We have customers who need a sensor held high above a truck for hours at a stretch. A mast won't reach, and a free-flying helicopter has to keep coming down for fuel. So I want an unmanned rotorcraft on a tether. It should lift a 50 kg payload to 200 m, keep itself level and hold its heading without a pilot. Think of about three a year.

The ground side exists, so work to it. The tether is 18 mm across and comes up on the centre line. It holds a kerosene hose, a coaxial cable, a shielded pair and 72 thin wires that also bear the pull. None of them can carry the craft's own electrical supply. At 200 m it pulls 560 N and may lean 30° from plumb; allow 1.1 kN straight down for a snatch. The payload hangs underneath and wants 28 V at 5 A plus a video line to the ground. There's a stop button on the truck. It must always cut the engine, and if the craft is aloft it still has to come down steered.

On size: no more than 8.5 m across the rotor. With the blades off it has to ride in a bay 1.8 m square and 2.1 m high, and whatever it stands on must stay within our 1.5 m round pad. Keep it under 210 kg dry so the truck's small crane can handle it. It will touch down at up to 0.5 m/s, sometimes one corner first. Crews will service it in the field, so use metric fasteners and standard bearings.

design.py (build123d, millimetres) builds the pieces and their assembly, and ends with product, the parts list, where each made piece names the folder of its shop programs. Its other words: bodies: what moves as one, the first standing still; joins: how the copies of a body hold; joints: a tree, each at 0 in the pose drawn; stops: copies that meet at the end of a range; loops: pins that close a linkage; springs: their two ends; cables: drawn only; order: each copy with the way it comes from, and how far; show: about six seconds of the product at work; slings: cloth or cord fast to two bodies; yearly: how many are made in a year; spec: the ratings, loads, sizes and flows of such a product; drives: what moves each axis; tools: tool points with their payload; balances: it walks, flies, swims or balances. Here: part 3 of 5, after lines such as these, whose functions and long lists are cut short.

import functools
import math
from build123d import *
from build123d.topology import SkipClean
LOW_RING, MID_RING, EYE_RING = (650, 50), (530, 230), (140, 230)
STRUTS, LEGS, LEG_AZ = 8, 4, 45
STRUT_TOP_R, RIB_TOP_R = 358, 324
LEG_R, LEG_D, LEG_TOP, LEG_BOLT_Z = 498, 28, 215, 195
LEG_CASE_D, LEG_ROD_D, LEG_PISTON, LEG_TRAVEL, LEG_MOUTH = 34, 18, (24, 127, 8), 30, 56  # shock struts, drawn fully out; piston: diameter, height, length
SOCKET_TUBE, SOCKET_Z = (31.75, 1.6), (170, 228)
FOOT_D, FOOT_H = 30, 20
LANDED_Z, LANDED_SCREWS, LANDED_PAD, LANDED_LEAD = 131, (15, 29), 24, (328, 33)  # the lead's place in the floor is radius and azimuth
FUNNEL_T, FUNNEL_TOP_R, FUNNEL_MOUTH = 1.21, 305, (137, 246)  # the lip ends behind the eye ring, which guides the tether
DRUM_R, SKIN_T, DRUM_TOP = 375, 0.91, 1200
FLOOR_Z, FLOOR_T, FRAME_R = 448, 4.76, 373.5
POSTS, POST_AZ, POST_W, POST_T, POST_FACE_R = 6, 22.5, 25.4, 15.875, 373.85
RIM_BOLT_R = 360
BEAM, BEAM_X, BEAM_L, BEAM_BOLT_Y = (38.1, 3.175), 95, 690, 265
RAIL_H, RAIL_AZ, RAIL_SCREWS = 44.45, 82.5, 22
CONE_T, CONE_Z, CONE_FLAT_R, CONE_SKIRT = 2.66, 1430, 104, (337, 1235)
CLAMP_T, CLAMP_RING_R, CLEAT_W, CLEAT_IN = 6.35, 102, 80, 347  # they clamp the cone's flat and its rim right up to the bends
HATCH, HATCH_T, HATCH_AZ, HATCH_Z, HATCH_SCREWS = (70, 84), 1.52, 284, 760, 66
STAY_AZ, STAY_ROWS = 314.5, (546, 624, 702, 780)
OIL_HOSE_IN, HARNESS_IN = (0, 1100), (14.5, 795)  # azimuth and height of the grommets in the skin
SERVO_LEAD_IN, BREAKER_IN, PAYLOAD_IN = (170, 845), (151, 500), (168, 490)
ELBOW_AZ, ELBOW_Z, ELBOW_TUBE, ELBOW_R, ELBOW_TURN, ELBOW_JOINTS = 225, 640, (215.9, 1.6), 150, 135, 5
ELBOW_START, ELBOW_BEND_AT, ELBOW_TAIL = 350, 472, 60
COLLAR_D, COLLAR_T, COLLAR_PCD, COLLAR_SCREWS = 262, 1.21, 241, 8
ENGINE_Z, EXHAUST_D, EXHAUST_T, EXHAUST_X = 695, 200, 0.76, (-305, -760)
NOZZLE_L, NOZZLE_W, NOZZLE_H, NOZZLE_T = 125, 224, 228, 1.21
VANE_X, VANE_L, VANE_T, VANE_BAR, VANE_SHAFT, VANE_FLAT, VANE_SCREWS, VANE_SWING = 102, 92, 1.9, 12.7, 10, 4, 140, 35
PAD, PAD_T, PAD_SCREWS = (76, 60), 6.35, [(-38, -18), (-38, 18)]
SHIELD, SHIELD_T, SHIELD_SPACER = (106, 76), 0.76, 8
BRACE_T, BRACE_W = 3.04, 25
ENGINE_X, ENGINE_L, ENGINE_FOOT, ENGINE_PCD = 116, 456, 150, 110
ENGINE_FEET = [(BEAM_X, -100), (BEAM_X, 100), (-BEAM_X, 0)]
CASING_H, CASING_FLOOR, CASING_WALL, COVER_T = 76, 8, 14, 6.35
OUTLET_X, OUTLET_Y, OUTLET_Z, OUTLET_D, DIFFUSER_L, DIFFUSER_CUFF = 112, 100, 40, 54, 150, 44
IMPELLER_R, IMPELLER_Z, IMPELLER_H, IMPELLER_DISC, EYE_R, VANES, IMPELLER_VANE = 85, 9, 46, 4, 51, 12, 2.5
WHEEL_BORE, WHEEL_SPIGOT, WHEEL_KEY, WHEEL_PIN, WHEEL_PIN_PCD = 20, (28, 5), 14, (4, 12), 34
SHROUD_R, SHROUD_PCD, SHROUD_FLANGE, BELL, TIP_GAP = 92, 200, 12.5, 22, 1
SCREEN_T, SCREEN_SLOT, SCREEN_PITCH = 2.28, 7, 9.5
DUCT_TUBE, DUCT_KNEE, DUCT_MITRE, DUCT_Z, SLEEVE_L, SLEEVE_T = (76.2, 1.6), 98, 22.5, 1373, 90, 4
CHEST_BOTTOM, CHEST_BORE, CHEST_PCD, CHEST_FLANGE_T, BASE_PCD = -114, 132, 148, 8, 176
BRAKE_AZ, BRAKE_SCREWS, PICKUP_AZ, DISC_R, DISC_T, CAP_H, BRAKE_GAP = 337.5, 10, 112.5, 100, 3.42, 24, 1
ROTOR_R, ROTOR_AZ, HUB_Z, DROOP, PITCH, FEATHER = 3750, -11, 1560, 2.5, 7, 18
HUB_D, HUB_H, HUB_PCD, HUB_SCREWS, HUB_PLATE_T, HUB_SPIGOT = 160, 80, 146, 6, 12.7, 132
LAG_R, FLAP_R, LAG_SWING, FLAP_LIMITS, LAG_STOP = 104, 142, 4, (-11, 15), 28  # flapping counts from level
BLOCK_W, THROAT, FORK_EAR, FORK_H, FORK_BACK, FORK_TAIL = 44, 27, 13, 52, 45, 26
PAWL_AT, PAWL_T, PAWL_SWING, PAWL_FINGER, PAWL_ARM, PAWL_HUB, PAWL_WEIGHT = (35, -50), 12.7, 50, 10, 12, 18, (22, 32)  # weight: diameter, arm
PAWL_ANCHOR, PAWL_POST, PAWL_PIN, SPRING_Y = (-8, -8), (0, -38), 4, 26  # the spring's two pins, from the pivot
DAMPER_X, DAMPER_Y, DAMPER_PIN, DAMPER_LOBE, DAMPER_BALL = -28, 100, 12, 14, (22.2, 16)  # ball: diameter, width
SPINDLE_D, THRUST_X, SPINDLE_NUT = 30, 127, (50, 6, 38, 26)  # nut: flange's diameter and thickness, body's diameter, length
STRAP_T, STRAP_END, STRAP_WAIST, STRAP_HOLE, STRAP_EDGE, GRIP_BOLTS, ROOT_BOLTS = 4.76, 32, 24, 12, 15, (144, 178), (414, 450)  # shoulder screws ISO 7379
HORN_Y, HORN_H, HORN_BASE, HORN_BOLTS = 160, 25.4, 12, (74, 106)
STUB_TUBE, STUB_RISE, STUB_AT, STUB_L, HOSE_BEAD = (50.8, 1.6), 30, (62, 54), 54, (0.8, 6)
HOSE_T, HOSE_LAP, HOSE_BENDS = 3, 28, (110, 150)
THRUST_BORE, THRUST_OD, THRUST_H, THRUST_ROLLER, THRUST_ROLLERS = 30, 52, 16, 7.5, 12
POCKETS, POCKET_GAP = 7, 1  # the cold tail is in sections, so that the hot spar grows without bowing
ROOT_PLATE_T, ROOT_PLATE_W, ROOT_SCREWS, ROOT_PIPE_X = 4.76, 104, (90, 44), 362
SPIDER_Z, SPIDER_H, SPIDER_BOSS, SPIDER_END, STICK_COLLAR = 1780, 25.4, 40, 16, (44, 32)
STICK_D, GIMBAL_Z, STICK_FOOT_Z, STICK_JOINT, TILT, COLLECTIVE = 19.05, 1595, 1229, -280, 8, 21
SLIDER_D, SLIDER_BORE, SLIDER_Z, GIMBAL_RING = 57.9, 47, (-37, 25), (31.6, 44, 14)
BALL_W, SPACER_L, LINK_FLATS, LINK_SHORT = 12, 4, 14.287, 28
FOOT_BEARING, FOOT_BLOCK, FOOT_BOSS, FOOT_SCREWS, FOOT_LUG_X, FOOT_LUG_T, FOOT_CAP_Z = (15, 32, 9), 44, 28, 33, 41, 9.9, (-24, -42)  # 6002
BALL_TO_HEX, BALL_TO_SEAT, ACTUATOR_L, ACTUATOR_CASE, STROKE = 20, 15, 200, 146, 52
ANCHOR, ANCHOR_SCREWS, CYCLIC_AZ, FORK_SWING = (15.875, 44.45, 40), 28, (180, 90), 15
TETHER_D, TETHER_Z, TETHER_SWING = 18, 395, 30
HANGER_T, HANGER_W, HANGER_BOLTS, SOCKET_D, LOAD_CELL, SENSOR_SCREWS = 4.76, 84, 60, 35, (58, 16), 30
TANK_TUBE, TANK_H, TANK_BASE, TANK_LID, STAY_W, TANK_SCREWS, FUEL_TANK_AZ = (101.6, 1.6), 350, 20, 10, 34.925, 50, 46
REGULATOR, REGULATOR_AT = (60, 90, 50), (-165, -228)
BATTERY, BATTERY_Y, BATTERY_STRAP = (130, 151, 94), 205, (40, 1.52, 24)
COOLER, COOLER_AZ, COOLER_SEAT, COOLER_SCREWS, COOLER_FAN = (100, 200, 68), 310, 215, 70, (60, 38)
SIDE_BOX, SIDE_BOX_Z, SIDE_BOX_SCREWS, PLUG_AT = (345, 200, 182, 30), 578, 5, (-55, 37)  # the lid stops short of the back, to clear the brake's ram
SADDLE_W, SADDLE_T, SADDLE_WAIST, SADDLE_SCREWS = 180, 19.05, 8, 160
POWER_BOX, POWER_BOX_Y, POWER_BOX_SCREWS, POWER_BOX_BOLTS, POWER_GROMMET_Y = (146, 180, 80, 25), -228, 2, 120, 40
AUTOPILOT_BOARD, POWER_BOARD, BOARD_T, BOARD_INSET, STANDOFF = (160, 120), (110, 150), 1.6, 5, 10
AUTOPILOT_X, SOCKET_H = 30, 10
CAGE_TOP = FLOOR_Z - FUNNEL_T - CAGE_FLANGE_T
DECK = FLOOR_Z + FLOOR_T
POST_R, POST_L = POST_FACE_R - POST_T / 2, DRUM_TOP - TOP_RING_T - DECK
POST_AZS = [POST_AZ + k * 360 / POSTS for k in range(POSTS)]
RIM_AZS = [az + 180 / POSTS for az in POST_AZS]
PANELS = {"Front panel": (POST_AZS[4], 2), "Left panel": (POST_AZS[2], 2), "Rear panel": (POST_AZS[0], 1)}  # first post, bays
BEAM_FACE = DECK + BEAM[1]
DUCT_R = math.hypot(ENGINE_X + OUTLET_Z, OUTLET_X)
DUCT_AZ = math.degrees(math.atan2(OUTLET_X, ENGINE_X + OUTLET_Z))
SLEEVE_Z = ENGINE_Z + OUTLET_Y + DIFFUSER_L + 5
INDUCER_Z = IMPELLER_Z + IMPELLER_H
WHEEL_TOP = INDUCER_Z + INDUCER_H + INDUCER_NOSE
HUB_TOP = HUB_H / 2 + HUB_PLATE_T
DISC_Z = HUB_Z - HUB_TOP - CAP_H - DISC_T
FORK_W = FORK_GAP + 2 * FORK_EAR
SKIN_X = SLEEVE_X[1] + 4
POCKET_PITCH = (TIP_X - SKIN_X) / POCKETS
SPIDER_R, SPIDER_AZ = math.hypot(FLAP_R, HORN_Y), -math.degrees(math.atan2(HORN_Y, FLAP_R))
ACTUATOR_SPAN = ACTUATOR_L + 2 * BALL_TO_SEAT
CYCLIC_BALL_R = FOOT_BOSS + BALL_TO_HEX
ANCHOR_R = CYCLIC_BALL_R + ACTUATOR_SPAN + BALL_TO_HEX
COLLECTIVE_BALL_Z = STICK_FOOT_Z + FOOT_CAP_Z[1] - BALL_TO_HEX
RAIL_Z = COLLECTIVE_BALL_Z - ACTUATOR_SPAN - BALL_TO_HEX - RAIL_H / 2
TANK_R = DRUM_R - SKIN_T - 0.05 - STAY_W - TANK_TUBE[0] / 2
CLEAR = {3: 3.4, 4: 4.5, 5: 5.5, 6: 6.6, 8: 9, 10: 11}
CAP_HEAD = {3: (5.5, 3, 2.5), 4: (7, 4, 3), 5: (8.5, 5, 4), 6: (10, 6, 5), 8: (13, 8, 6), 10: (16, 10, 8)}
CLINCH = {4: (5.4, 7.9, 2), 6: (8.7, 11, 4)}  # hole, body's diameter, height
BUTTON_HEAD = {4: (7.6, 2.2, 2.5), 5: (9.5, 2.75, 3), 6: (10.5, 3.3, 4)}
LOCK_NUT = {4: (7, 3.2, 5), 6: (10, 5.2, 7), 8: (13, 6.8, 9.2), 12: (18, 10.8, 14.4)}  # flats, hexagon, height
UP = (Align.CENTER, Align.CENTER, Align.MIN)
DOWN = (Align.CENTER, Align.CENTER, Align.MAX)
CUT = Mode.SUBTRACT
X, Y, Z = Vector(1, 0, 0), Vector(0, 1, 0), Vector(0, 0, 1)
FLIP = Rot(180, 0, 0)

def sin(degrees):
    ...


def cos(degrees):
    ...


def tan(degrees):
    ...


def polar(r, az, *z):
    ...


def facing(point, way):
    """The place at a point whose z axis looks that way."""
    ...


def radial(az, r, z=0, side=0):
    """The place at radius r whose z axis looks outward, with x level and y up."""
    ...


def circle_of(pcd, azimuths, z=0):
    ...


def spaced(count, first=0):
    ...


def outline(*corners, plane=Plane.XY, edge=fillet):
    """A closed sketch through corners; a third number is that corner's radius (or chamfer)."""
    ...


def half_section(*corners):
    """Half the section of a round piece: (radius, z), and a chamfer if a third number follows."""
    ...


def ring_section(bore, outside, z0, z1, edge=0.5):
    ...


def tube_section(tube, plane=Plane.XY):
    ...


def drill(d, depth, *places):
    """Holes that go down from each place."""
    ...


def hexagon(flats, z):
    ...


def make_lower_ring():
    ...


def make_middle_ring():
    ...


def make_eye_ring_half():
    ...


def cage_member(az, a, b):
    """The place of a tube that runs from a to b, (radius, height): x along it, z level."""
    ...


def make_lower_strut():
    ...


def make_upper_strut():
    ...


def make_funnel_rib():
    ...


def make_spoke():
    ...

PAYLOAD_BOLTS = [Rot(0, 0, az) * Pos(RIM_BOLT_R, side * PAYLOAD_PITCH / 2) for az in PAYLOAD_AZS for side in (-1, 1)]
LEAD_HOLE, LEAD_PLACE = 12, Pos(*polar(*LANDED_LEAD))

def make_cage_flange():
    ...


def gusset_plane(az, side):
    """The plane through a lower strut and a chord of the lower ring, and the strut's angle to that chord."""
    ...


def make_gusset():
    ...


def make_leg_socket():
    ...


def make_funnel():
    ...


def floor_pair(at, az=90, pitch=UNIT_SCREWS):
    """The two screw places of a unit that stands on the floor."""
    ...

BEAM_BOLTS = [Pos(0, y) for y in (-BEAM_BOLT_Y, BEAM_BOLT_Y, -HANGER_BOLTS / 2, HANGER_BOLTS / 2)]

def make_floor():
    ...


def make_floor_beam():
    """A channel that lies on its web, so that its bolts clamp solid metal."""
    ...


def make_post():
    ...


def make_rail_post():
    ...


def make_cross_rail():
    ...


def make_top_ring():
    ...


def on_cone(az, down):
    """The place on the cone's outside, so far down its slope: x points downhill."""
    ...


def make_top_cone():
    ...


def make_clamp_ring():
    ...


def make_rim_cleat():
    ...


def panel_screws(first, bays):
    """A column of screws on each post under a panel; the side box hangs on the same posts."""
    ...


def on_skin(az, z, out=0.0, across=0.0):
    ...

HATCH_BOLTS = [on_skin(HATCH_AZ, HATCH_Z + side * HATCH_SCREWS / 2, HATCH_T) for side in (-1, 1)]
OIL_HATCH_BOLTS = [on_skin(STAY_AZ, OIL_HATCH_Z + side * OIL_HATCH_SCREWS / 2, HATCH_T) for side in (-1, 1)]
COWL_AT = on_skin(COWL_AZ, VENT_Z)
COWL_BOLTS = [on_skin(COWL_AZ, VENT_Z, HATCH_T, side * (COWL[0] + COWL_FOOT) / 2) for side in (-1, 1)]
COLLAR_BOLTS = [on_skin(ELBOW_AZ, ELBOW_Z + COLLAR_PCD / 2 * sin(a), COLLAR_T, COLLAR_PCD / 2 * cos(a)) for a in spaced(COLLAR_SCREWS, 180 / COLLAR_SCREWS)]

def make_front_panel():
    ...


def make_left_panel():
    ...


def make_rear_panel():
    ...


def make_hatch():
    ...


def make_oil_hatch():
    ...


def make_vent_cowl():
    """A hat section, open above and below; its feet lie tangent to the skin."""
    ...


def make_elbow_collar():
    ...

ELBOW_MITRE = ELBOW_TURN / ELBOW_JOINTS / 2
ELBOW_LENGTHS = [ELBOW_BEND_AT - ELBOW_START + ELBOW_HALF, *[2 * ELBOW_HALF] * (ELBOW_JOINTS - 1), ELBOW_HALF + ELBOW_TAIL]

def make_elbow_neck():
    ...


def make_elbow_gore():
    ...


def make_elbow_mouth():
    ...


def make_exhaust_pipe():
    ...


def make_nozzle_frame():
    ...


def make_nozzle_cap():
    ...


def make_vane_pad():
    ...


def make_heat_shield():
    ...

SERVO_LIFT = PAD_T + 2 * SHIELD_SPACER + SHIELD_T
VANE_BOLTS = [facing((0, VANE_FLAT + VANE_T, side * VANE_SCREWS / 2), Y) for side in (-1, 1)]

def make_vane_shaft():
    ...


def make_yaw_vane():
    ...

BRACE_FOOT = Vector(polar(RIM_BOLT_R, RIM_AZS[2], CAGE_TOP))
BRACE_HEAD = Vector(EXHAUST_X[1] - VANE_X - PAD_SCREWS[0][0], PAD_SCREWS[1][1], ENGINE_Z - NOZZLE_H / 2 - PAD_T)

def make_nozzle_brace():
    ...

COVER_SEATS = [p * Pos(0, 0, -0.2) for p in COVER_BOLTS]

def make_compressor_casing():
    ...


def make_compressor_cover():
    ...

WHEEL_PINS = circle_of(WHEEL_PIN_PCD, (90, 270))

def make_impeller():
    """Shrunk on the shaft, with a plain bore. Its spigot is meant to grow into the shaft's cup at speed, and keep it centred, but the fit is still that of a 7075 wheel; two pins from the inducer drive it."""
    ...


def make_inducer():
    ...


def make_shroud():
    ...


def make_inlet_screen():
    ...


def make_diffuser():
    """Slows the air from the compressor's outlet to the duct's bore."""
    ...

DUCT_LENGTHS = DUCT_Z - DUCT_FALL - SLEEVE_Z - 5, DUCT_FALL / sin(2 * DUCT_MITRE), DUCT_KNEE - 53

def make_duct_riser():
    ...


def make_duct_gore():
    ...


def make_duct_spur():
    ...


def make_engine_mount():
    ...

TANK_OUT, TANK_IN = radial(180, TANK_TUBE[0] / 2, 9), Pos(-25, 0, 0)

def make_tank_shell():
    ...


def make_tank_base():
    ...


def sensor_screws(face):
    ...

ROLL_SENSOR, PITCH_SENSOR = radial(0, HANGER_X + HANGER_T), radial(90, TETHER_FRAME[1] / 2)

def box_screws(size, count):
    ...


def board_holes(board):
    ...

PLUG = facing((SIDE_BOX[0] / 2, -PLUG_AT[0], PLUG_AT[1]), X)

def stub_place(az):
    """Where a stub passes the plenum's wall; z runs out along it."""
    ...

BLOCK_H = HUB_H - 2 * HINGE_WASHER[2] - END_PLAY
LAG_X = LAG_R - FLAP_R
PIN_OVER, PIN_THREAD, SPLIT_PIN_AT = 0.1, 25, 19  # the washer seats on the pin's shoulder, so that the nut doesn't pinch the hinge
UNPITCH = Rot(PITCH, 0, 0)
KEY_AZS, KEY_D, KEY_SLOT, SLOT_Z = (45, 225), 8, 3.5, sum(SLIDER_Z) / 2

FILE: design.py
# ================================================================ standard parts
@functools.cache
def make_screw(standard, d, length):
    """ISO 4762, 7380, 10642 or 4026: the origin is on the face that bears, or on the flat top for the last two; the shank points down."""
    r, tip = d / 2, min(0.12 * d, 0.6)
    shank = [(0, -length), (r - tip, -length), (r, tip - length)]
    if standard == 4762:
        head, top, key = CAP_HEAD[d]
        rest = [(r, 0), (head / 2, 0), (head / 2, top, top / 10), (0, top)]
    elif standard == 7380:
        head, top, key = BUTTON_HEAD[d]
        rest = [(r, 0), (head / 2, 0), (head / 2, 0.15 * top), (0.45 * head, 0.45 * top), (0.36 * head, 0.76 * top), (0.22 * head, top), (0, top)]
    elif standard == 10642:
        top, key, rest = 0, BUTTON_HEAD[d][2], [(r, -0.62 * d), (1.12 * d, 0), (0, 0)]
    else:
        top, key, rest = 0, d / 2, [(r, 0), (0, 0)]
    with BuildPart() as screw:
        revolve(half_section(*shank, *rest), Axis.Z)
        extrude(hexagon(key, top), -0.45 * d, mode=CUT)
    return screw.part


def make_shoulder_screw():
    """ISO 7379, 12 x 25, M10: the origin is on the face that bears."""
    r = STRAP_HOLE / 2 - 0.015
    with BuildPart() as screw:
        revolve(half_section((0, -41), (5, -41, 0.8), (5, -28), (3.85, -28), (3.85, -25), (r, -25, 0.3), (r, 0), (9, 0), (9, 8, 0.8), (0, 8)), Axis.Z)
        extrude(hexagon(6, 8), -4.5, mode=CUT)
    return screw.part


def make_clinch_nut(d):
    """Its body stands on z = 0, and its shank goes down into the sheet."""
    hole, body, height = CLINCH[d]
    with BuildPart() as nut:
        revolve(half_section((d / 2, -0.9), (hole / 2, -0.9), (hole / 2, 0), (body / 2, 0), (body / 2, height), (d / 2, height)), Axis.Z)
    return nut.part


def make_nut(d, flats, height, insert=0.0):
    with BuildPart() as nut:
        extrude(hexagon(flats, 0), height)
        revolve(half_section((0, 0), (0.58 * flats, 0, 0.08 * flats), (0.58 * flats, height, 0.08 * flats), (0, height)), Axis.Z, mode=Mode.INTERSECT)
        if insert:
            revolve(half_section((0, height), (0.47 * flats, height), (0.47 * flats, insert, 0.07 * flats), (0, insert)), Axis.Z)
        drill(d, 30, Pos(0, 0, 25))
    return nut.part


def make_lock_nut(d):
    return make_nut(d, *LOCK_NUT[d])


def make_flange_nut():
    hexagon_nut = make_nut(10, 15, 9, 11.4)
    with BuildPart() as nut:
        add(hexagon_nut)
        revolve(half_section((5, 0), (10.9, 0), (10.9, 1.5), (5, 3.6)), Axis.Z)
    return nut.part


CROWN_D = 22


def make_castle_nut():
    hexagon_nut = make_nut(16, 24, 13)
    with BuildPart() as nut:
        add(hexagon_nut)
        extrude(tube_section((CROWN_D, 3), Plane.XY.offset(13)), 6)
        with Locations(*[Pos(0, 0, 13) * Rot(0, 0, az) for az in (0, 60, 120)]):
            Box(4.5, 30, 6, align=UP, mode=CUT)
    return nut.part


def make_split_pin(hole, through):
    """ISO 1234, opened: the eye stands on z = 0, and the legs go down through so much metal and are bent apart."""
    d = 0.9 * hole
    with BuildPart() as pin:
        with Locations((0, 0, 0.6 * d)):
            Cylinder(d / 2, through + 1.2 * d, align=DOWN)
        with BuildSketch(Plane.XZ):
            with Locations((0, d)):
                Circle(d)
                Circle(0.4 * d - 0.1, mode=CUT)
            with Locations((0, -through - 0.1 - d / 4)):
                SlotOverall(3 * d, d / 2)
        extrude(amount=0.4 * d, both=True)
    return pin.part


DAMPER_PIN_L, DAMPER_SPLIT_PIN = 115, 109.6


def make_damper_pin():
    with BuildPart() as pin:
        revolve(half_section((0, -DAMPER_PIN_L), (DAMPER_PIN / 2 - 0.01, -DAMPER_PIN_L, 1.5), (DAMPER_PIN / 2 - 0.01, 0), (10, 0), (10, 4, 1), (0, 4)), Axis.Z)
        drill(3.2, DAMPER_PIN, radial(90, DAMPER_PIN / 2, -DAMPER_SPLIT_PIN))
    return pin.part


def make_grease_nipple():
    with BuildPart() as nipple:
        revolve(half_section((0, -5.5), (3, -5.5, 0.6), (3, 3), (2.45, 4.4), (2.45, 5.8), (3.25, 6.8), (3.25, 7.9), (1.6, 10.5), (0, 10.5)), Axis.Z)
        extrude(hexagon(7, 0), 3)
    return nipple.part


def make_scarfed_ring(bore, outside, height):
    """A seal ring or guide band with a slanted joint, which lets it be sprung into its groove."""
    with BuildPart() as ring:
        extrude(tube_section((outside, (outside - bore) / 2)), height)
        with Locations(Pos(outside / 2, 0, height / 2) * Rot(45, 0, 0)):
            Box(outside / 2, 0.15, 3 * height, mode=CUT)
    return ring.part


def make_ring(bore, outside, height, edge=0.0):
    """A washer, bush, standoff or bearing ring, standing on z = 0."""
    with BuildPart() as ring:
        extrude(tube_section((outside, (outside - bore) / 2)), height)
        if edge:
            chamfer(ring.edges().filter_by(GeomType.CIRCLE), edge)
    return ring.part


def make_dowel(d, length, edge=0.6):
    with BuildPart() as pin:
        revolve(half_section((0, 0), (d / 2, 0, edge), (d / 2, length, edge), (0, length)), Axis.Z)
    return pin.part


def make_flanged_bush(bore, outside, length, flange, t):
    """The flange stands on z = 0, and the sleeve goes down."""
    with BuildPart() as bush:
        revolve(half_section((bore / 2, t - length), (outside / 2, t - length, 0.3), (outside / 2, 0), (flange / 2, 0), (flange / 2, t), (bore / 2, t, 1)), Axis.Z)
    return bush.part


THRUST_WASHER = (THRUST_H - THRUST_ROLLER) / 2


def make_thrust_rollers():
    mean = (THRUST_BORE + THRUST_OD) / 4
    with BuildPart() as cage:
        revolve(ring_section(THRUST_BORE + 0.4, THRUST_OD - 0.4, THRUST_H / 2 - 2.5, THRUST_H / 2 + 2.5), Axis.Z)
        with Locations(*[radial(az, mean, THRUST_H / 2) for az in spaced(THRUST_ROLLERS)]):
            Cylinder(THRUST_ROLLER / 2 - 0.01, THRUST_ROLLER)
    return cage.part


def make_o_ring(bore, cord):
    with BuildPart() as ring:
        Torus((bore + cord) / 2, cord / 2)
    return ring.part


def make_circlip():
    with BuildPart() as clip:
        with BuildSketch():
            with Locations((-0.8, 0)):
                Circle(19.6)
            with Locations((19, 0)):
                RectangleRounded(7, 14, 2)
            Circle(SOCKET_D / 2 - 1, mode=CUT)
            Rectangle(30, 3, align=(Align.MIN, Align.CENTER), mode=CUT)
        extrude(amount=1.5)
    return clip.part


def make_key():
    with BuildPart() as key:
        with BuildSketch(Plane.YZ.offset(6.5)):
            SlotOverall(WHEEL_KEY, 6, rotation=90)
        extrude(amount=6)
    return key.part


def make_rod_end():
    with BuildPart() as body:
        with Locations(Rot(90, 0, 0)):
            Cylinder(12, 9)
        fillet(body.edges().filter_by(GeomType.CIRCLE), 1.35)
        revolve(half_section((0, -10), (4.6, -10), (4.5, -13.3), (4, -17), (4, -42, 0.9), (0, -42)), Axis.Z)
        drill(18.3, 0.45, facing((0, 4.5, 0), Y), facing((0, -4.5, 0), -Y))
        Sphere(7.97, mode=CUT)
    return body.part


def make_rod_end_ball():
    with BuildPart() as ball:
        Sphere(7.94)
        Box(16, BALL_W, 16, mode=Mode.INTERSECT)
        drill(8, BALL_W, facing((0, BALL_W / 2, 0), Y))
    return ball.part


def make_ball_socket():
    with BuildPart() as socket:
        revolve(half_section((0, -BALL_TO_SEAT - 11), (5, -BALL_TO_SEAT - 11, 0.8), (5, -BALL_TO_SEAT), (9, -BALL_TO_SEAT), (12.5, -9), (12.5, 5.5, 1), (0, 5.5)), Axis.Z)
        Sphere(10.03, mode=CUT)
    return socket.part


def make_ball_stud():
    with BuildPart() as stud:
        Sphere(10)
        revolve(half_section((0, 0), (4.5, 0), (4.5, BALL_TO_HEX), (5, BALL_TO_HEX), (5, BALL_TO_HEX + 11, 0.8), (0, BALL_TO_HEX + 11)), Axis.Z)
        extrude(hexagon(16, BALL_TO_HEX), -6)
    return stud.part


FORK_SEAT = CYCLIC_BALL_R + BALL_TO_SEAT - FOOT_LUG_X


def make_clevis():
    with BuildPart() as clevis:
        extrude(outline((-10, -FORK_SEAT, 2), (10, -FORK_SEAT, 2), (10, 10, 8), (-10, 10, 8), plane=Plane.XZ), 10, both=True)
        with Locations((0, 0, -13)):
            Box(20, 10.1, 30, align=UP, mode=CUT)
        revolve(half_section((0, -FORK_SEAT - 11), (5, -FORK_SEAT - 11, 0.8), (5, -FORK_SEAT), (0, -FORK_SEAT)), Axis.Z)
        drill(10.05, 20, facing((0, 10, 0), Y))
    return clevis.part


def make_hose_clamp(d):
    with BuildPart() as clamp:
        extrude(tube_section((d + 1.4, 0.7)), 6, both=True)
        with Locations(Pos(0, d / 2 + 4.9, 0) * Rot(0, 90, 0)):
            Cylinder(4.6, 20)
        extrude(Pos(0, d / 2 + 4.9, 0) * Rot(0, 90, 0) * hexagon(7, 10), 5)
    return clamp.part


def make_grommet(t, hole=30):
    r = hole / 2
    with BuildPart() as grommet:
        revolve(half_section((r - 3, -t - 3, 0.4), (r, -t - 3), (r + 1.8, -t - 0.6), (r + 1.8, -t), (r, -t), (r, 0), (r + 3.5, 0), (r + 3.5, 2.2, 0.8), (r - 3, 2.2, 0.4)), Axis.Z)
    return grommet.part


def barb_section(z=0.0):
    return half_section((0, z), (3.5, z), (3, z + 5), (3.5, z + 5), (3, z + 10), (3.5, z + 10), (3, z + 15), (3.5, z + 15), (2.8, z + 20), (0, z + 20))


def make_hose_barb():
    with BuildPart() as barb:
        Cylinder(5, 8, align=DOWN)
        extrude(hexagon(14, 0), 5)
        revolve(barb_section(5), Axis.Z)
        drill(4, 33, Pos(0, 0, 25))
    return barb.part


def make_screw_plug(dipstick=0):
    with BuildPart() as plug:
        revolve(half_section((0, -12), (8, -12, 1), (8, 0), (10.5, 0), (10.5, 3, 0.5), (0, 3)), Axis.Z)
        if dipstick:
            Cylinder(2, dipstick, align=DOWN)
        extrude(hexagon(8, 3), -7.5, mode=CUT)
    return plug.part


def make_rubber_foot():
    with BuildPart() as foot:
        revolve(half_section((0, 0), (FOOT_D / 2 - 3, 0, 1.5), (FOOT_D / 2, FOOT_H), (4, FOOT_H), (4, FOOT_H + 20, 0.6), (0, FOOT_H + 20)), Axis.Z)
    return foot.part


# ================================================================ bought units and hoses
def hose_corners():
    """Corners of a blade hose's centre line in the arm's x and z: up from the plenum, over the hinges, down into the root."""
    along = lambda s: (STUB_AT[0] + s * cos(STUB_RISE), HUB_TOP + STUB_AT[1] + s * sin(STUB_RISE))
    on_blade = lambda x: (FLAP_R + x * cos(DROOP), -x * sin(DROOP))
    crown = along(STUB_L + 6 + HOSE_BENDS[0] * tan(STUB_RISE))
    return along(STUB_L - HOSE_LAP), crown, on_blade(ROOT_PIPE_X - 45), on_blade(ROOT_PIPE_X + HOSE_LAP / 2)


def make_blade_hose():
    start, *_ = corners = hose_corners()
    with BuildPart() as hose:
        with BuildLine(Plane.XZ) as path:
            FilletPolyline(*corners, radius=HOSE_BENDS)
        across = Plane((start[0], 0, start[1]), z_dir=(cos(STUB_RISE), 0, sin(STUB_RISE)))
        sweep(tube_section((STUB_TUBE[0] + 2 * HOSE_T, HOSE_T), across), path.line)
    return hose.part


TURBINE_FEET = [facing((y, -ENGINE_FOOT, x - ENGINE_X), -Y) for x, y in ENGINE_FEET]
TURBINE_TAPS = circle_of(ENGINE_PCD, spaced(6))
STARTER_END, CONTROL_END = (-255, 0, -46), (165, 0, -42)


def make_turbine():
    """Output face at z = 0, exhaust toward -z, y up: gear case, inlet screen, diffuser, combustor, jet pipe."""
    jet = EXHAUST_D / 2 - 0.1
    with BuildPart() as turbine:
        revolve(half_section((18.05, -60), (18.05, 6), (29.95, 6, 0.5), (29.95, 0), (95, 0, 4), (95, -72, 4), (78, -72), (78, -135), (150, -150, 8), (150, -185, 3), (140, -185),
                             (140, -365, 14), (jet + 4, -412), (jet, -412), (jet, -ENGINE_L, 1), (jet - 3, -ENGINE_L), (jet - 12, -340), (45, -340), (0, -410), (0, -60)), Axis.Z)
        for z in (-88, -103, -118):  # bands of the inlet screen
            revolve(ring_section(150, 162, z - 2, z + 2), Axis.Z)
        extrude(outline((-118, -ENGINE_FOOT, 3), (118, -ENGINE_FOOT, 3), (118, -122, 6), (60, -60), (-60, -60), (-118, -122, 6), plane=Plane.XY.offset(-4)), -34, dir=Z)
        with Locations(TURBINE_FEET[2]):
            Cylinder(18, 20, align=DOWN)
        with Locations(facing(STARTER_END, -X)):  # starter-generator
            Cylinder(42, 180, align=DOWN)
        with Locations(facing(CONTROL_END, X)):  # fuel control and oil pump
            Box(70, 70, 90, align=DOWN)
        with Locations(*[Rot(0, 0, az) * facing((138, 0, -320), X) for az in spaced(6)]):  # fuel injectors
            Cylinder(9, 16, align=UP)
        drill(6, 14, *TURBINE_TAPS)
        drill(10, 18, *TURBINE_FEET)
    return turbine.part


KEY_Z = INDUCER_Z + 1.5 + WHEEL_KEY / 2


def make_turbine_shaft():
    top, seat, cup, floor = WHEEL_TOP, WHEEL_BORE / 2, WHEEL_SPIGOT[0] / 2 - 0.01, IMPELLER_Z - WHEEL_SPIGOT[1] - 0.3
    with BuildPart() as shaft:
        revolve(half_section((0, -59.9), (18, -59.9), (18, IMPELLER_Z), (cup, IMPELLER_Z, 0.3), (cup, floor), (seat + 0.02, floor), (seat + 0.02, INDUCER_Z - 0.5),
                             (seat + 0.005, INDUCER_Z), (seat + 0.005, top - 1, 0.5), (6, top - 1), (6, top + 19, 1), (0, top + 19)), Axis.Z)
        with Locations((0, 0, KEY_Z)):
            add(make_key(), mode=CUT)
    return shaft.part


LANDED_TAPS = [radial(180, LANDED_PAD, LANDED_Z + up) for up in LANDED_SCREWS]


def make_leg():
    """The case of a shock strut, at its height over the floor; spring and oil ways aren't drawn."""
    (piston, low, length), rod, r = LEG_PISTON, LEG_ROD_D / 2 + 0.05, LEG_CASE_D / 2
    room, top = piston / 2 + 0.05, low + length + LEG_TRAVEL
    with BuildPart() as leg:
        with Locations((-r + 3, 0, LANDED_Z - 12)):  # pad for the landed switch
            Box(LANDED_PAD - r + 3, 12, LANDED_SCREWS[1] + 19, align=(Align.MAX, Align.CENTER, Align.MIN))
        revolve(half_section((rod, LEG_MOUTH), (r, LEG_MOUTH, 2), (r, SOCKET_Z[0], 0.5), (LEG_D / 2, SOCKET_Z[0]), (LEG_D / 2, LEG_TOP, 1), (0, LEG_TOP),
                             (0, top), (room, top), (room, low), (rod, low)), Axis.Z)
        drill(6, 40, facing((20, 0, LEG_BOLT_Z), X))
        drill(4, 9, *LANDED_TAPS)
    return leg.part


def make_leg_rod():
    (piston, low, length), r = LEG_PISTON, LEG_ROD_D / 2
    with BuildPart() as rod:
        revolve(half_section((0, FOOT_H), (r, FOOT_H, 0.5), (r, low), (piston / 2, low), (piston / 2, low + length), (0, low + length)), Axis.Z)
        drill(8, 23, Pos(0, 0, FOOT_H) * FLIP)
    return rod.part


DAMPER_L, DAMPER_CASE, DAMPER_PISTON, DAMPER_STROKE = FLAP_R - DAMPER_X, 125, (24, 70, 10), 8  # piston: diameter, place, length


def make_damper_case():
    """A lag damper lies along z; its trunnion, at the origin, turns on a pin along x."""
    piston, low, length = DAMPER_PISTON
    with BuildPart() as case:
        revolve(half_section((0, 0), (10, 0), (10, 14), (16, 20), (16, DAMPER_CASE, 3), (0, DAMPER_CASE)), Axis.Z)
        Cylinder(11, HUB_H - 0.4, rotation=(0, 90, 0))
        drill(DAMPER_PIN + 0.05, HUB_H, facing((HUB_H / 2, 0, 0), X))
        drill(piston + 0.1, length + 2 * DAMPER_STROKE, Pos(0, 0, low + length + DAMPER_STROKE))
        drill(12.1, DAMPER_CASE - low, Pos(0, 0, DAMPER_CASE))
    return case.part


def make_damper_rod():
    piston, low, length = DAMPER_PISTON
    with BuildPart() as rod:
        revolve(half_section((0, low), (piston / 2, low), (piston / 2, low + length), (6, low + length), (6, DAMPER_L - 20), (5.5, DAMPER_L - 13), (0, DAMPER_L - 13)), Axis.Z)
        with Locations(Pos(0, 0, DAMPER_L) * Rot(90, 0, 0)):
            Cylinder(16, 12)
            Sphere(DAMPER_BALL[0] / 2 + 0.03, mode=CUT)
    return rod.part


def make_damper_ball():
    d, width = DAMPER_BALL
    with BuildPart() as ball:
        Sphere(d / 2)
        Box(d, width, d, mode=Mode.INTERSECT)
        drill(DAMPER_PIN, width, facing((0, width / 2, 0), Y))
    return ball.part


PISTON, MOTOR_OFF = (16 + STROKE, 8), 36


def make_actuator_case():
    """The tail lies at z = 0; the motor stands beside the screw."""
    with BuildPart() as case:
        Cylinder(17, ACTUATOR_CASE, align=UP)
        with BuildSketch(Plane.XY.offset(4)):
            SlotCenterPoint((MOTOR_OFF / 2, 0), (0, 0), 38)
        extrude(amount=26)
        with Locations((MOTOR_OFF, 0, 30)):
            Cylinder(17.5, 85, align=UP)
            Cylinder(8, 100, align=UP)  # socket
        drill(24.1, 2 * STROKE + PISTON[1], Pos(0, 0, PISTON[0] + STROKE + PISTON[1]))
        drill(18.1, 30, Pos(0, 0, ACTUATOR_CASE))
        drill(10, 13, FLIP)
    return case.part


def make_actuator_rod():
    low, high = PISTON[0], sum(PISTON)
    with BuildPart() as rod:
        revolve(half_section((0, low), (12, low), (12, high), (9, high), (9, ACTUATOR_L), (0, ACTUATOR_L)), Axis.Z)
        drill(10, 13, Pos(0, 0, ACTUATOR_L))
    return rod.part


BRAKE_Z, BRAKE_PAD_R, PLUNGER = CONE_Z + CONE_T + CLAMP_T, 92, (14, 7)
DISC_MIDDLE = DISC_Z + DISC_T / 2 - BRAKE_Z
BRAKE_TAPS = [p * FLIP for p in circle_of(BASE_PCD, (-BRAKE_SCREWS, BRAKE_SCREWS))]
BRAKE_PADS = [Pos(BRAKE_PAD_R, 0, DISC_MIDDLE) * turn * Pos(0, 0, -DISC_T / 2 - BRAKE_GAP) for turn in (Pos(), FLIP)]  # each looks at the disc


def make_brake_caliper():
    """A plunger works from each side, so that the disc may grow or run out without dragging."""
    low, high = (DISC_MIDDLE + side * (DISC_T / 2 + BRAKE_GAP + 1) for side in (-1, 1))
    with BuildPart() as caliper:
        extrude(outline((82, 0), (118, 0, 3), (118, high + 9, 8), (82, high + 9, 3), (82, high), (103, high), (103, low), (82, low), plane=Plane.XZ), 25, both=True)
        drill(PLUNGER[0] + 0.1, PLUNGER[1], *BRAKE_PADS)
        drill(6, 14, *BRAKE_TAPS)
    return caliper.part


def make_brake_plunger():
    with BuildPart() as plunger:
        Cylinder(PLUNGER[0] / 2, PLUNGER[1], align=DOWN)
    return plunger.part


SERVO_BOLTS = [Pos(*at, 8) for at in PAD_SCREWS]


def make_yaw_servo():
    with BuildPart() as servo:
        extrude(outline((18, 0, 3), (18, 30, 3), (-72, 30, 3), (-72, 0, 3), plane=Plane.XZ), 26, both=True)
        drill(20.1, 20, Pos(0, 0, 18.1))
        drill(CLEAR[5], 8, *SERVO_BOLTS)
        drill(10, 22, *[p * Pos(0, 0, 22) for p in SERVO_BOLTS])
    return servo.part

def make_yaw_servo_output():
    with BuildPart() as output:
        revolve(half_section((0, -1.5), (10, -1.5), (10, 18), (0, 18)), Axis.Z)
        with BuildSketch(Plane.XY.offset(-2)):
            Circle(VANE_SHAFT / 2)
            split(bisect_by=Plane.XZ.offset(-VANE_FLAT - 0.02))
        extrude(amount=15, mode=CUT)
    return output.part


def make_angle_sensor():
    with BuildPart() as sensor:
        with BuildSketch():
            SlotCenterToCenter(SENSOR_SCREWS, 10)
        extrude(amount=3)
        Cylinder(9.5, 14, align=UP)
        drill(11, 5, FLIP)
        drill(CLEAR[3], 3, *sensor_screws(Pos(0, 0, 3)))
    return sensor.part


def make_landed_switch():
    """Its back lies on z = 0; the origin is where it senses the magnet in the strut's piston."""
    with BuildPart() as switch:
        with Locations((0, -12, 0)):
            Box(12, LANDED_SCREWS[1] + 19, 8, align=(Align.CENTER, Align.MIN, Align.MIN))
        drill(CLEAR[4], 8, *[Pos(0, up, 8) for up in LANDED_SCREWS])
    return switch.part


FLOOR_UNIT_TAPS = [p * FLIP for p in floor_pair((0, 0))]
PORT_Z = 28


def floor_unit(*section, ports=False):
    """A round unit on two M6 screws; with ports, it has a hose tail on each side."""
    with BuildPart() as unit:
        revolve(half_section((0, 0), *section), Axis.Z)
        if ports:
            for side in (-90, 90):
                revolve(Pos(0, 0, PORT_Z) * Rot(0, side, 0) * barb_section(section[0][0] - 2), Axis((0, 0, PORT_Z), X))
        drill(6, 12, *FLOOR_UNIT_TAPS)
    return unit.part


def make_fuel_valve():
    return floor_unit((22, 0), (22, 40, 2), (16, 40), (16, 78, 2), (0, 78), ports=True)


def make_fuel_filter():
    return floor_unit((22, 0), (22, 40), (26, 40, 1), (26, 92, 8), (0, 92), ports=True)


def make_vertical_gyro():
    return floor_unit((52, 0), (52, 12, 2), (46, 12), (46, 120, 14), (9, 120), (9, 132), (0, 132))


def make_rate_gyro():
    return floor_unit((28, 0), (28, 8, 1), (24, 8), (24, 75, 4), (7, 75), (7, 85), (0, 85))


REGULATOR_STUDS = [Pos(0, y, REGULATOR[2] + 10) for y in (25, 0, -25)]  # battery, generator, signal socket


def make_generator_control():
    with BuildPart() as box:
        Box(*REGULATOR, align=UP)
        fillet(box.edges().filter_by(Axis.Z), 5)
        with Locations(*REGULATOR_STUDS):
            Cylinder(5, 11, align=DOWN)
        drill(6, 12, *FLOOR_UNIT_TAPS)
    return box.part


COMPASS_TAPS = [p * FLIP for p in floor_pair((0, 0))]


def make_compass():
    with BuildPart() as compass:
        revolve(half_section((0, 0), (36, 0), (36, 45, 14), (7, 45), (7, 55), (0, 55)), Axis.Z)
        drill(4, 10, *COMPASS_TAPS)
    return compass.part


TERMINALS = [(side * 40, BATTERY[1] / 2 - 20, BATTERY[2] + 8) for side in (-1, 1)]


def make_battery():
    with BuildPart() as battery:
        Box(*BATTERY, align=UP)
        fillet(battery.edges().filter_by(Axis.Z), 5)
        chamfer(battery.edges().group_by(Axis.Z)[-1], 2)
        with Locations(*TERMINALS):
            Cylinder(5, 9, align=DOWN)
    return battery.part


BREAKER_STUDS = [facing((side * 11, 22, -34), Y) for side in (-1, 1)]


def make_breaker():
    """Its shoulder lies on z = 0, behind the panel; the button is pulled to switch off."""
    with BuildPart() as breaker:
        revolve(half_section((0, -2), (7.5, -2), (7.5, 0), (6, 0), (6, 9, 0.5), (4, 9), (4, 12), (5, 12), (5, 16, 1), (0, 16)), Axis.Z)
        with Locations((0, 0, -2)):
            Box(36, 26, 44, align=DOWN)
        with Locations(*BREAKER_STUDS):
            Cylinder(4, 10, align=DOWN)
    return breaker.part


COOLER_TAPS = [Pos(side * COOLER_SCREWS / 2, 0) * FLIP for side in (-1, 1)]


def make_oil_cooler():
    """Three fans on its upper face blow down the cone's slope, through the core."""
    (length, width, height), (fan, deep) = COOLER, COOLER_FAN
    with BuildPart() as cooler:
        Box(length, 26, 6, align=UP)
        with Locations((0, 0, 6)):
            Box(length, width, height - 6, align=UP)
        fillet(cooler.edges().filter_by(Axis.X).filter_by(lambda e: abs(e.center().Y) > width / 2 - 1), 8)
        with BuildSketch(Plane.YZ.offset(-length / 2).shift_origin((-length / 2, 0, height / 2 + 3))):
            with GridLocations(fan, 0, 3, 1):
                Circle(fan / 2 - 2)
                Circle(15, mode=CUT)
        extrude(amount=deep, mode=CUT)
        with Locations((length / 2, 0, height / 2 + 3)):
            with GridLocations(0, 12, 1, 15):
                Box(length - deep + 1, 8, height - 16, align=(Align.MAX, Align.CENTER, Align.CENTER), mode=CUT)  # air ways between the tubes
        with Locations(facing((20, width / 2, 30), Y)):
            Cylinder(11, 14, align=UP)
        drill(6, 10, *COOLER_TAPS)
    return cooler.part


def make_tether_head():
    """The tether's splayed wires, potted as a cone, with a fuel tail and a socket for its lines on top."""
    with BuildPart() as head:
        revolve(half_section((0, -60), (10.09, -60), (13.95, 0), (0, 0)), Axis.Z)
        revolve(Pos(6, 0) * barb_section(), Axis((6, 0, 0), Z))
        with Locations((-7, 0)):
            Cylinder(5, 12, align=UP)
    return head.part


def make_payload_socket():
    """A panel socket: M16 x 1.5 thread below z = 0."""
    with BuildPart() as socket:
        revolve(half_section((0, -12), (8, -12, 1), (8, 0), (11, 0), (11, 3, 0.5), (9, 3), (9, 14, 0.5), (7, 14), (7, 4), (0, 4)), Axis.Z)
    return socket.part


PLUG_OUT = 30


def make_harness_plug():
    """A right-angle bulkhead connector: M25 thread below z = 0, outlet toward +x."""
    with BuildPart() as plug:
        revolve(half_section((0, -12), (12.5, -12, 1), (12.5, 0), (24, 0), (24, 22, 2), (21, 22), (21, 68, 10), (0, 68)), Axis.Z)
        with Locations(facing((0, 0, HARNESS_IN[1] - SIDE_BOX_Z - SIDE_BOX[0] / 2), X)):
            Cylinder(14, PLUG_OUT, align=UP)
    return plug.part


# ================================================================ places
SIDES = (0, 1)
ROTOR = Rot(0, 0, ROTOR_AZ)
HUB = ROTOR * Pos(0, 0, HUB_Z)
ARMS = [HUB * Rot(0, 0, 180 * k) for k in SIDES]
HINGES = [arm * Pos(FLAP_R, 0, 0) for arm in ARMS]
GRIPS = [hinge * Rot(0, DROOP, 0) for hinge in HINGES]
BLADES = [grip * UNPITCH.inverse() for grip in GRIPS]
ALONG_X, ALONG_Y = Rot(0, 90, 0), Rot(-90, 0, 0)  # turn a piece's z axis that way
THRUST_SEATS = [grip * facing((THRUST_X, 0, 0), X) for grip in GRIPS]
PLENUM, MAST_NUT = HUB * Pos(0, 0, HUB_TOP), Pos(0, 0, HUB_Z + HUB_H / 2)
# Under the heads of the two lag pins and the two flap pins, and on their shoulders.
PIN_SEATS = [arm * Pos(LAG_R, 0, -HUB_TOP) for arm in ARMS] + [grip * Pos(0, FORK_W / 2, 0) * ALONG_Y * FLIP for grip in GRIPS]
PIN_SHOULDERS = [seat * Pos(0, 0, through + PIN_OVER) for seat, through in zip(PIN_SEATS, (2 * HUB_TOP, 2 * HUB_TOP, FORK_W, FORK_W))]
BLOCK_FACES = [facing((LAG_X, 0, side * BLOCK_H / 2), Z * side) for side in (-1, 1)] + [facing((0, side * BLOCK_W / 2, 0), Y * side) for side in (-1, 1)]
PAWLS = [hinge * Pos(PAWL_AT[0], 0, PAWL_AT[1]) for hinge in HINGES]
SPRING_PINS = [Vector(x, SPRING_Y, z) for x, z in (PAWL_ANCHOR, PAWL_POST)]
SPRINGS = [pawl * facing(SPRING_PINS[0], SPRING_PINS[1] - SPRING_PINS[0]) * Pos(0, 0, PAWL_PIN / 2) for pawl in PAWLS]
DAMPERS = [arm * Pos(DAMPER_X, DAMPER_Y, 0) * ALONG_X for arm in ARMS]
DAMPER_PINS = [arm * Pos(DAMPER_X, DAMPER_Y, HUB_TOP) for arm in ARMS]
DAMPER_BALLS = [grip * Pos(0, DAMPER_Y, 0) for grip in GRIPS]
SPLIT_PINS = [shoulder * radial(90, CROWN_D / 2, SPLIT_PIN_AT) for shoulder in PIN_SHOULDERS]
DAMPER_SPLIT_PINS = [pin * radial(90, DAMPER_PIN / 2, -DAMPER_SPLIT_PIN) for pin in DAMPER_PINS]
GIMBAL = ROTOR * Pos(0, 0, GIMBAL_Z)
SLIDER_KEYS = [GIMBAL * radial(az, SLIDER_D / 2 - KEY_SLOT + 0.3, SLOT_Z) for az in KEY_AZS]
SPIDER = ROTOR * Pos(0, 0, SPIDER_Z) * Rot(0, 0, SPIDER_AZ)
# A pitch link's two balls: y is the bolt, pointing to its head, and the rod end's stud points down z.
LINK_BALLS = [ball for k in SIDES for ball in (HINGES[k] * Pos(0, -HORN_Y, 0) * FLIP, SPIDER * Rot(0, 0, 180 * k - 90) * Pos(0, SPIDER_R, 0))]
HOSE_ENDS = [end for k in SIDES for end in (PLENUM * stub_place(180 * k) * Pos(0, 0, STUB_L - HOSE_LAP / 2), GRIPS[k] * Pos(ROOT_PIPE_X + HOSE_LAP / 2, 0, 0) * ALONG_X)]
CONE, FOOT, TETHER = Pos(0, 0, CONE_Z), Pos(0, 0, STICK_FOOT_Z), Pos(0, 0, TETHER_Z)
BRAKE = Pos(0, 0, BRAKE_Z) * Rot(0, 0, BRAKE_AZ)
ENGINE = radial(0, ENGINE_X, ENGINE_Z)
COVER = ENGINE * Pos(0, 0, CASING_H + COVER_T)
NOZZLE = Pos(EXHAUST_X[1], 0, ENGINE_Z) * Rot(0, 0, 180)
VANE = NOZZLE * Pos(VANE_X, 0, 0)
PADS = [VANE * turn * Pos(0, 0, NOZZLE_H / 2) for turn in (Pos(), FLIP)]
SERVO, HEAT_SHIELD = PADS[0] * Pos(0, 0, SERVO_LIFT), PADS[0] * Pos(0, 0, PAD_T + SHIELD_SPACER)
BRACE = Plane(BRACE_FOOT, x_dir=tuple(BRACE_HEAD - BRACE_FOOT)[:2], z_dir=Z).location
SIDE = Plane(polar(DRUM_R + SADDLE_WAIST, POST_AZ, SIDE_BOX_Z), x_dir=Z, z_dir=polar(1, POST_AZ, 0)).location
POWER = Pos(0, POWER_BOX_Y, DECK)
BOARDS = [SIDE * Pos(AUTOPILOT_X, 0, STANDOFF), POWER * Pos(0, 0, STANDOFF)]
BOARD_HOLES = [board * p for board, size in zip(BOARDS, (AUTOPILOT_BOARD, POWER_BOARD)) for p in board_holes(size)]
HARNESS_PLUG = Plane((SIDE * PLUG).position, x_dir=polar(-1, POST_AZ, 0), z_dir=Z).location
OIL_COOLER = CONE * on_cone(COOLER_AZ, COOLER_SEAT)
TANKS = [Rot(0, 0, az) * Pos(TANK_R, 0, DECK) for az in (STAY_AZ, FUEL_TANK_AZ)]
LIDS = [tank * Pos(0, 0, TANK_BASE + TANK_H) for tank in TANKS]
FILLERS = [lid * Pos(15, 0, TANK_LID - 4) for lid in LIDS]
BARBS = [barb for tank, lid in zip(TANKS, LIDS) for barb in (tank * TANK_OUT, lid * Pos(0, 0, TANK_LID - 4) * TANK_IN)]
STRUT_AZS, LEG_AZS = spaced(STRUTS), spaced(LEGS, LEG_AZ)
LEG_PLACES = [Rot(0, 0, az) * Pos(LEG_R, 0, 0) for az in LEG_AZS]
LANDED, LEAD_GROMMET = [leg * radial(180, LANDED_PAD, LANDED_Z) for leg in LEG_PLACES], Pos(0, 0, DECK) * LEAD_PLACE
DUCT_FOOT = Pos(*polar(DUCT_R, DUCT_AZ, SLEEVE_Z))
DUCT = [DUCT_FOOT * Pos(0, 0, 5) * Rot(0, 0, DUCT_AZ + 180)]
for length in DUCT_LENGTHS[:-1]:
    DUCT.append(DUCT[-1] * Pos(0, 0, length) * Rot(0, 2 * DUCT_MITRE, 0))
POCKET_PLACES = [blade * Pos(SKIN_X + k * POCKET_PITCH, 0, 0) for blade in BLADES for k in range(POCKETS)]
BREAKER, PAYLOAD_SOCKET, GENERATOR_CONTROL = on_skin(*BREAKER_IN, -SKIN_T - 0.04), on_skin(*PAYLOAD_IN), Pos(*REGULATOR_AT, DECK)
BEAM_PLACES = [Pos(x, 0, BEAM_FACE) for x in (-BEAM_X, BEAM_X)]
RAIL = Pos(0, 0, RAIL_Z) * Rot(0, 0, RAIL_AZ)
SENSORS = [TETHER * ROLL_SENSOR, TETHER * PITCH_SENSOR]
# Each actuator's tail ball, with z toward its head: pitch, roll, collective.
TAILS = [radial(az, ANCHOR_R - BALL_TO_HEX, STICK_FOOT_Z) * FLIP for az in CYCLIC_AZ] + [Pos(0, 0, COLLECTIVE_BALL_Z - ACTUATOR_SPAN) * Rot(0, 0, 225)]
HEADS = [tail * Pos(0, 0, ACTUATOR_SPAN) for tail in TAILS]
BALLS = [tail * FLIP for tail in TAILS] + HEADS[1:]
CLEVIS = Plane((-FOOT_LUG_X, 0, STICK_FOOT_Z), x_dir=Z, z_dir=X).location
ELBOW = [Rot(0, 0, ELBOW_AZ) * Pos(ELBOW_START, 0, ELBOW_Z) * ALONG_X]
for length in ELBOW_LENGTHS[:-1]:
    ELBOW.append(ELBOW[-1] * Pos(0, 0, length) * Rot(0, 2 * ELBOW_MITRE, 0))
PANEL_BOLTS = [panel_screws(*PANELS["Front panel"]), panel_screws(*PANELS["Left panel"]), panel_screws(*PANELS["Rear panel"]), panel_screws(POST_AZS[1], 1)]
SKIN_BOLTS = [p for bolts in PANEL_BOLTS for p in bolts if (p.position - SIDE.position).length > SIDE_BOX[0] / 2]  # the others hold the side box
SKIN_GROMMETS = [on_skin(*place) for place in (OIL_HOSE_IN, HARNESS_IN, SERVO_LEAD_IN)]


def lifted(places, by):
    return [p * Pos(0, 0, by) for p in places]


def under(places, by=0.0):
    """The same places seen from the other side, so far down."""
    return [p * Pos(0, 0, -by) * FLIP for p in places]


def within(frames, places):
    return [frame * p for frame in frames for p in places]


def copies(shape, places):
    return [p * shape for p in places]


def screws(standard, d, length, places):
    return copies(make_screw(standard, d, length), places)


HATCH_NUTS = under(HATCH_BOLTS + OIL_HATCH_BOLTS + COWL_BOLTS, HATCH_T + SKIN_T)
SIDE_LID_BOLTS, POWER_LID_BOLTS = within([SIDE], box_screws(SIDE_BOX, SIDE_BOX_SCREWS)), within([POWER], box_screws(POWER_BOX, POWER_BOX_SCREWS))


if __name__ == "__main__":
    assembly = Compound(children=[
        # Landing cage
        Pos(0, 0, LOW_RING[1]) * make_lower_ring(),  # Lower ring-1
        Pos(0, 0, MID_RING[1]) * make_middle_ring(),  # Middle ring-1
        *copies(make_eye_ring_half(), [Pos(0, 0, EYE_RING[1]) * Rot(0, 0, az) for az in spaced(2, -180 / STRUTS)]),  # Eye ring half
        *copies(make_lower_strut(), [cage_member(az, LOW_RING, MID_RING) for az in STRUT_AZS]),  # Lower strut
        *copies(make_upper_strut(), [cage_member(az, MID_RING, (STRUT_TOP_R, CAGE_TOP)) for az in STRUT_AZS]),  # Upper strut
        *copies(make_funnel_rib(), [cage_member(az, EYE_RING, (RIB_TOP_R, CAGE_TOP)) for az in STRUT_AZS]),  # Funnel rib
        *copies(make_spoke(), [cage_member(az, EYE_RING, MID_RING) for az in LEG_AZS]),  # Spoke
        *copies(make_gusset(), [gusset_plane(az, side)[0].location for az in LEG_AZS for side in (-1, 1)]),  # Gusset
        *copies(make_leg_socket(), lifted(LEG_PLACES, SOCKET_Z[0])),  # Leg socket
        Pos(0, 0, CAGE_TOP) * make_cage_flange(),  # Cage flange-1
        *copies(make_leg(), LEG_PLACES),  # Leg
        *copies(make_leg_rod(), LEG_PLACES),  # Leg rod
        *copies(make_rubber_foot(), LEG_PLACES),  # Rubber foot
        *screws(4762, 6, 40, within(LEG_PLACES, [radial(180, SOCKET_TUBE[0] / 2, LEG_BOLT_Z)])),  # Leg bolt
        *copies(make_lock_nut(6), within(LEG_PLACES, [radial(0, SOCKET_TUBE[0] / 2, LEG_BOLT_Z)])),  # Leg nut
        *copies(make_landed_switch(), LANDED),  # Landed switch
        *screws(4762, 4, 16, within(LANDED, [Pos(0, up, 8) for up in LANDED_SCREWS])),  # Switch screw
        Pos(0, 0, FLOOR_Z) * make_funnel(),  # Funnel-1
        # Frame
        Pos(0, 0, FLOOR_Z) * make_floor(),  # Floor-1
        *copies(make_floor_beam(), lifted(BEAM_PLACES, -BEAM[1])),  # Floor beam
        *screws(4762, 8, 20, under(within(BEAM_PLACES, BEAM_BOLTS[:2]), BEAM[1] + FLOOR_T)),  # Beam bolt
        *screws(4762, 8, 25, under(within(BEAM_PLACES, BEAM_BOLTS[2:]), BEAM[1] + FLOOR_T + HANGER_T)),  # Hanger bolt
        *copies(make_lock_nut(8), within(BEAM_PLACES, BEAM_BOLTS[:2]) + within(BEAM_PLACES, BEAM_BOLTS[2:])),  # Beam nut
        *screws(4762, 6, 20, under(circle_of(2 * RIM_BOLT_R, RIM_AZS[:2] + RIM_AZS[3:], CAGE_TOP) + [Pos(BRACE_FOOT - Z * BRACE_T)])),  # Rim bolt
        *copies(make_lock_nut(6), circle_of(2 * RIM_BOLT_R, RIM_AZS[:2] + RIM_AZS[3:] + RIM_AZS[2:3], DECK)),  # Rim nut
        *copies(make_clinch_nut(6), lifted(PAYLOAD_BOLTS, DECK)),  # Payload nut
        *screws(4762, 6, 20, under(lifted(PAYLOAD_BOLTS, CAGE_TOP))),  # Payload bolt
        LEAD_GROMMET * make_grommet(FLOOR_T + FUNNEL_T, LEAD_HOLE),  # Floor grommet-1
        *copies(make_post(), [Rot(0, 0, az) * Pos(POST_R, 0, DECK) for az in POST_AZS if az % 180 != RAIL_AZ]),  # Post
        *copies(make_rail_post(), [Rot(0, 0, az) * Pos(POST_R, 0, DECK) for az in POST_AZS if az % 180 == RAIL_AZ]),  # Rail post
        *screws(4762, 8, 30, under(circle_of(2 * POST_R, POST_AZS, CAGE_TOP)) + circle_of(2 * POST_R, POST_AZS, DRUM_TOP + CONE_T + CLAMP_T)),  # Post screw
        RAIL * make_cross_rail(),  # Cross rail-1
        *screws(4762, 6, 25, [RAIL * radial(az, POST_FACE_R - 6.5, side * RAIL_SCREWS / 2) for az in (0, 180) for side in (-1, 1)]),  # Rail screw
        Pos(0, 0, DRUM_TOP) * make_top_ring(),  # Top ring-1
        CONE * make_top_cone(),  # Top cone-1
        CONE * Pos(0, 0, CONE_T) * make_clamp_ring(),  # Clamp ring-1
        *copies(make_rim_cleat(), [Pos(0, 0, DRUM_TOP + CONE_T) * Rot(0, 0, az) for az in POST_AZS]),  # Rim cleat
        *screws(7380, 6, 10, circle_of(2 * RIM_BOLT_R, RIM_AZS, DRUM_TOP + CONE_T)),  # Cone screw
        # Skins, elbow and exhaust
        make_front_panel(),  # Front panel-1
        make_left_panel(),  # Left panel-1
        *copies(make_rear_panel(), [Pos(), Rot(0, 0, 360 / POSTS)]),  # Rear panel
        *screws(7380, 4, 10, SKIN_BOLTS),  # Skin screw
        make_hatch(),  # Hatch-1
        make_oil_hatch(),  # Oil hatch-1
        COWL_AT * make_vent_cowl(),  # Vent cowl-1
        *screws(7380, 4, 6, HATCH_BOLTS + OIL_HATCH_BOLTS + COWL_BOLTS),  # Hatch screw
        *copies(make_clinch_nut(4), HATCH_NUTS),  # Hatch nut
        *screws(7380, 6, 12, [on_skin(STAY_AZ, z) for z in STAY_ROWS]),  # Stay screw
        *copies(make_grommet(SKIN_T), SKIN_GROMMETS),  # Skin grommet
        make_elbow_collar(),  # Elbow collar-1
        ELBOW[0] * make_elbow_neck(),  # Elbow neck-1
        *copies(make_elbow_gore(), ELBOW[1:-1]),  # Elbow gore
        ELBOW[-1] * make_elbow_mouth(),  # Elbow mouth-1
        *screws(7380, 4, 10, COLLAR_BOLTS),  # Collar screw
        *copies(make_lock_nut(4), under(COLLAR_BOLTS, COLLAR_T + SKIN_T + 0.02)),  # Collar nut
        radial(180, -EXHAUST_X[0], ENGINE_Z) * make_exhaust_pipe(),  # Exhaust pipe-1
        radial(180, 16 - EXHAUST_X[0], ENGINE_Z) * make_hose_clamp(EXHAUST_D + 2 * EXHAUST_T),  # Exhaust clamp-1
        NOZZLE * make_nozzle_frame(),  # Nozzle frame-1
        NOZZLE * make_nozzle_cap(),  # Nozzle cap-1
        *copies(make_vane_pad(), PADS),  # Vane pad
        *copies(make_flanged_bush(10, 16, 10, 22, 3), lifted(PADS, PAD_T)),  # Vane bush
        VANE * make_vane_shaft(),  # Vane shaft-1
        VANE * make_yaw_vane(),  # Yaw vane-1
        *screws(7380, 4, 10, within([VANE], VANE_BOLTS)),  # Vane screw
        *copies(make_ring(5.3, 13, SHIELD_SPACER), within([HEAT_SHIELD], [Pos(*at, z) for z in (-SHIELD_SPACER, SHIELD_T) for at in PAD_SCREWS])),  # Servo spacer
        HEAT_SHIELD * make_heat_shield(),  # Heat shield-1
        SERVO * make_yaw_servo(),  # Yaw servo-1
        SERVO * make_yaw_servo_output(),  # Yaw servo output-1
        *screws(4762, 5, 30, within([SERVO], SERVO_BOLTS)),  # Servo screw
        BRACE * make_nozzle_brace(),  # Nozzle brace-1
        *screws(4762, 5, 8, under([Pos(BRACE_HEAD)], BRACE_T)),  # Brace screw
        # Turbine and rotor compressor
        *copies(make_engine_mount(), [Pos(*at, BEAM_FACE) for at in ENGINE_FEET]),  # Engine mount
        *screws(4762, 10, 110, under([Pos(*at, FLOOR_Z) for at in ENGINE_FEET])),  # Engine bolt
        ENGINE * make_turbine(),  # Turbine-1
        ENGINE * make_turbine_shaft(),  # Turbine shaft-1
        ENGINE * make_compressor_casing(),  # Compressor casing-1
        *screws(10642, 6, 20, within([ENGINE], circle_of(ENGINE_PCD, spaced(6), CASING_FLOOR - 0.2))),  # Casing screw
        ENGINE * Pos(0, 0, KEY_Z) * make_key(),  # Impeller key-1
        ENGINE * Pos(0, 0, IMPELLER_Z) * make_impeller(),  # Impeller-1
        *copies(make_dowel(*WHEEL_PIN, 0.4), within([ENGINE * Pos(0, 0, INDUCER_Z - WHEEL_PIN[1] / 2)], WHEEL_PINS)),  # Impeller pin
        ENGINE * Pos(0, 0, INDUCER_Z) * make_inducer(),  # Inducer-1
        ENGINE * Pos(0, 0, WHEEL_TOP) * make_ring(13, 37, 3),  # Impeller washer-1
        ENGINE * Pos(0, 0, WHEEL_TOP + 3) * make_nut(12, 18, 9.6, 12),  # Impeller nut-1
        COVER * make_compressor_cover(),  # Compressor cover-1
        *screws(10642, 5, 16, within([COVER], COVER_SEATS)),  # Cover screw
        ENGINE * make_shroud(),  # Shroud-1
        COVER * Pos(0, 0, SHROUD_FLANGE) * make_inlet_screen(),  # Inlet screen-1
        *screws(4762, 5, 20, within([COVER], circle_of(SHROUD_PCD, spaced(6, 20), SHROUD_FLANGE + SCREEN_T))),  # Shroud screw
        DUCT_FOOT * Pos(0, 0, -5 - DIFFUSER_L) * make_diffuser(),  # Diffuser-1
        DUCT_FOOT * Pos(0, 0, -SLEEVE_L / 2) * make_ring(DUCT_TUBE[0] - 0.5, DUCT_TUBE[0] + 2 * SLEEVE_T, SLEEVE_L),  # Duct sleeve-1
        *copies(make_hose_clamp(DUCT_TUBE[0] + 2 * SLEEVE_T), [DUCT_FOOT * Pos(0, 0, z) for z in (-26, 26)]),  # Duct clamp
        DUCT[0] * make_duct_riser(),  # Duct riser-1
        DUCT[1] * make_duct_gore(),  # Duct gore-1
        DUCT[2] * make_duct_spur(),  # Duct spur-1
        # Oil and fuel
        *copies(make_tank_base(), TANKS),  # Tank base
        *copies(make_tank_shell(), lifted(TANKS, TANK_BASE)),  # Tank shell
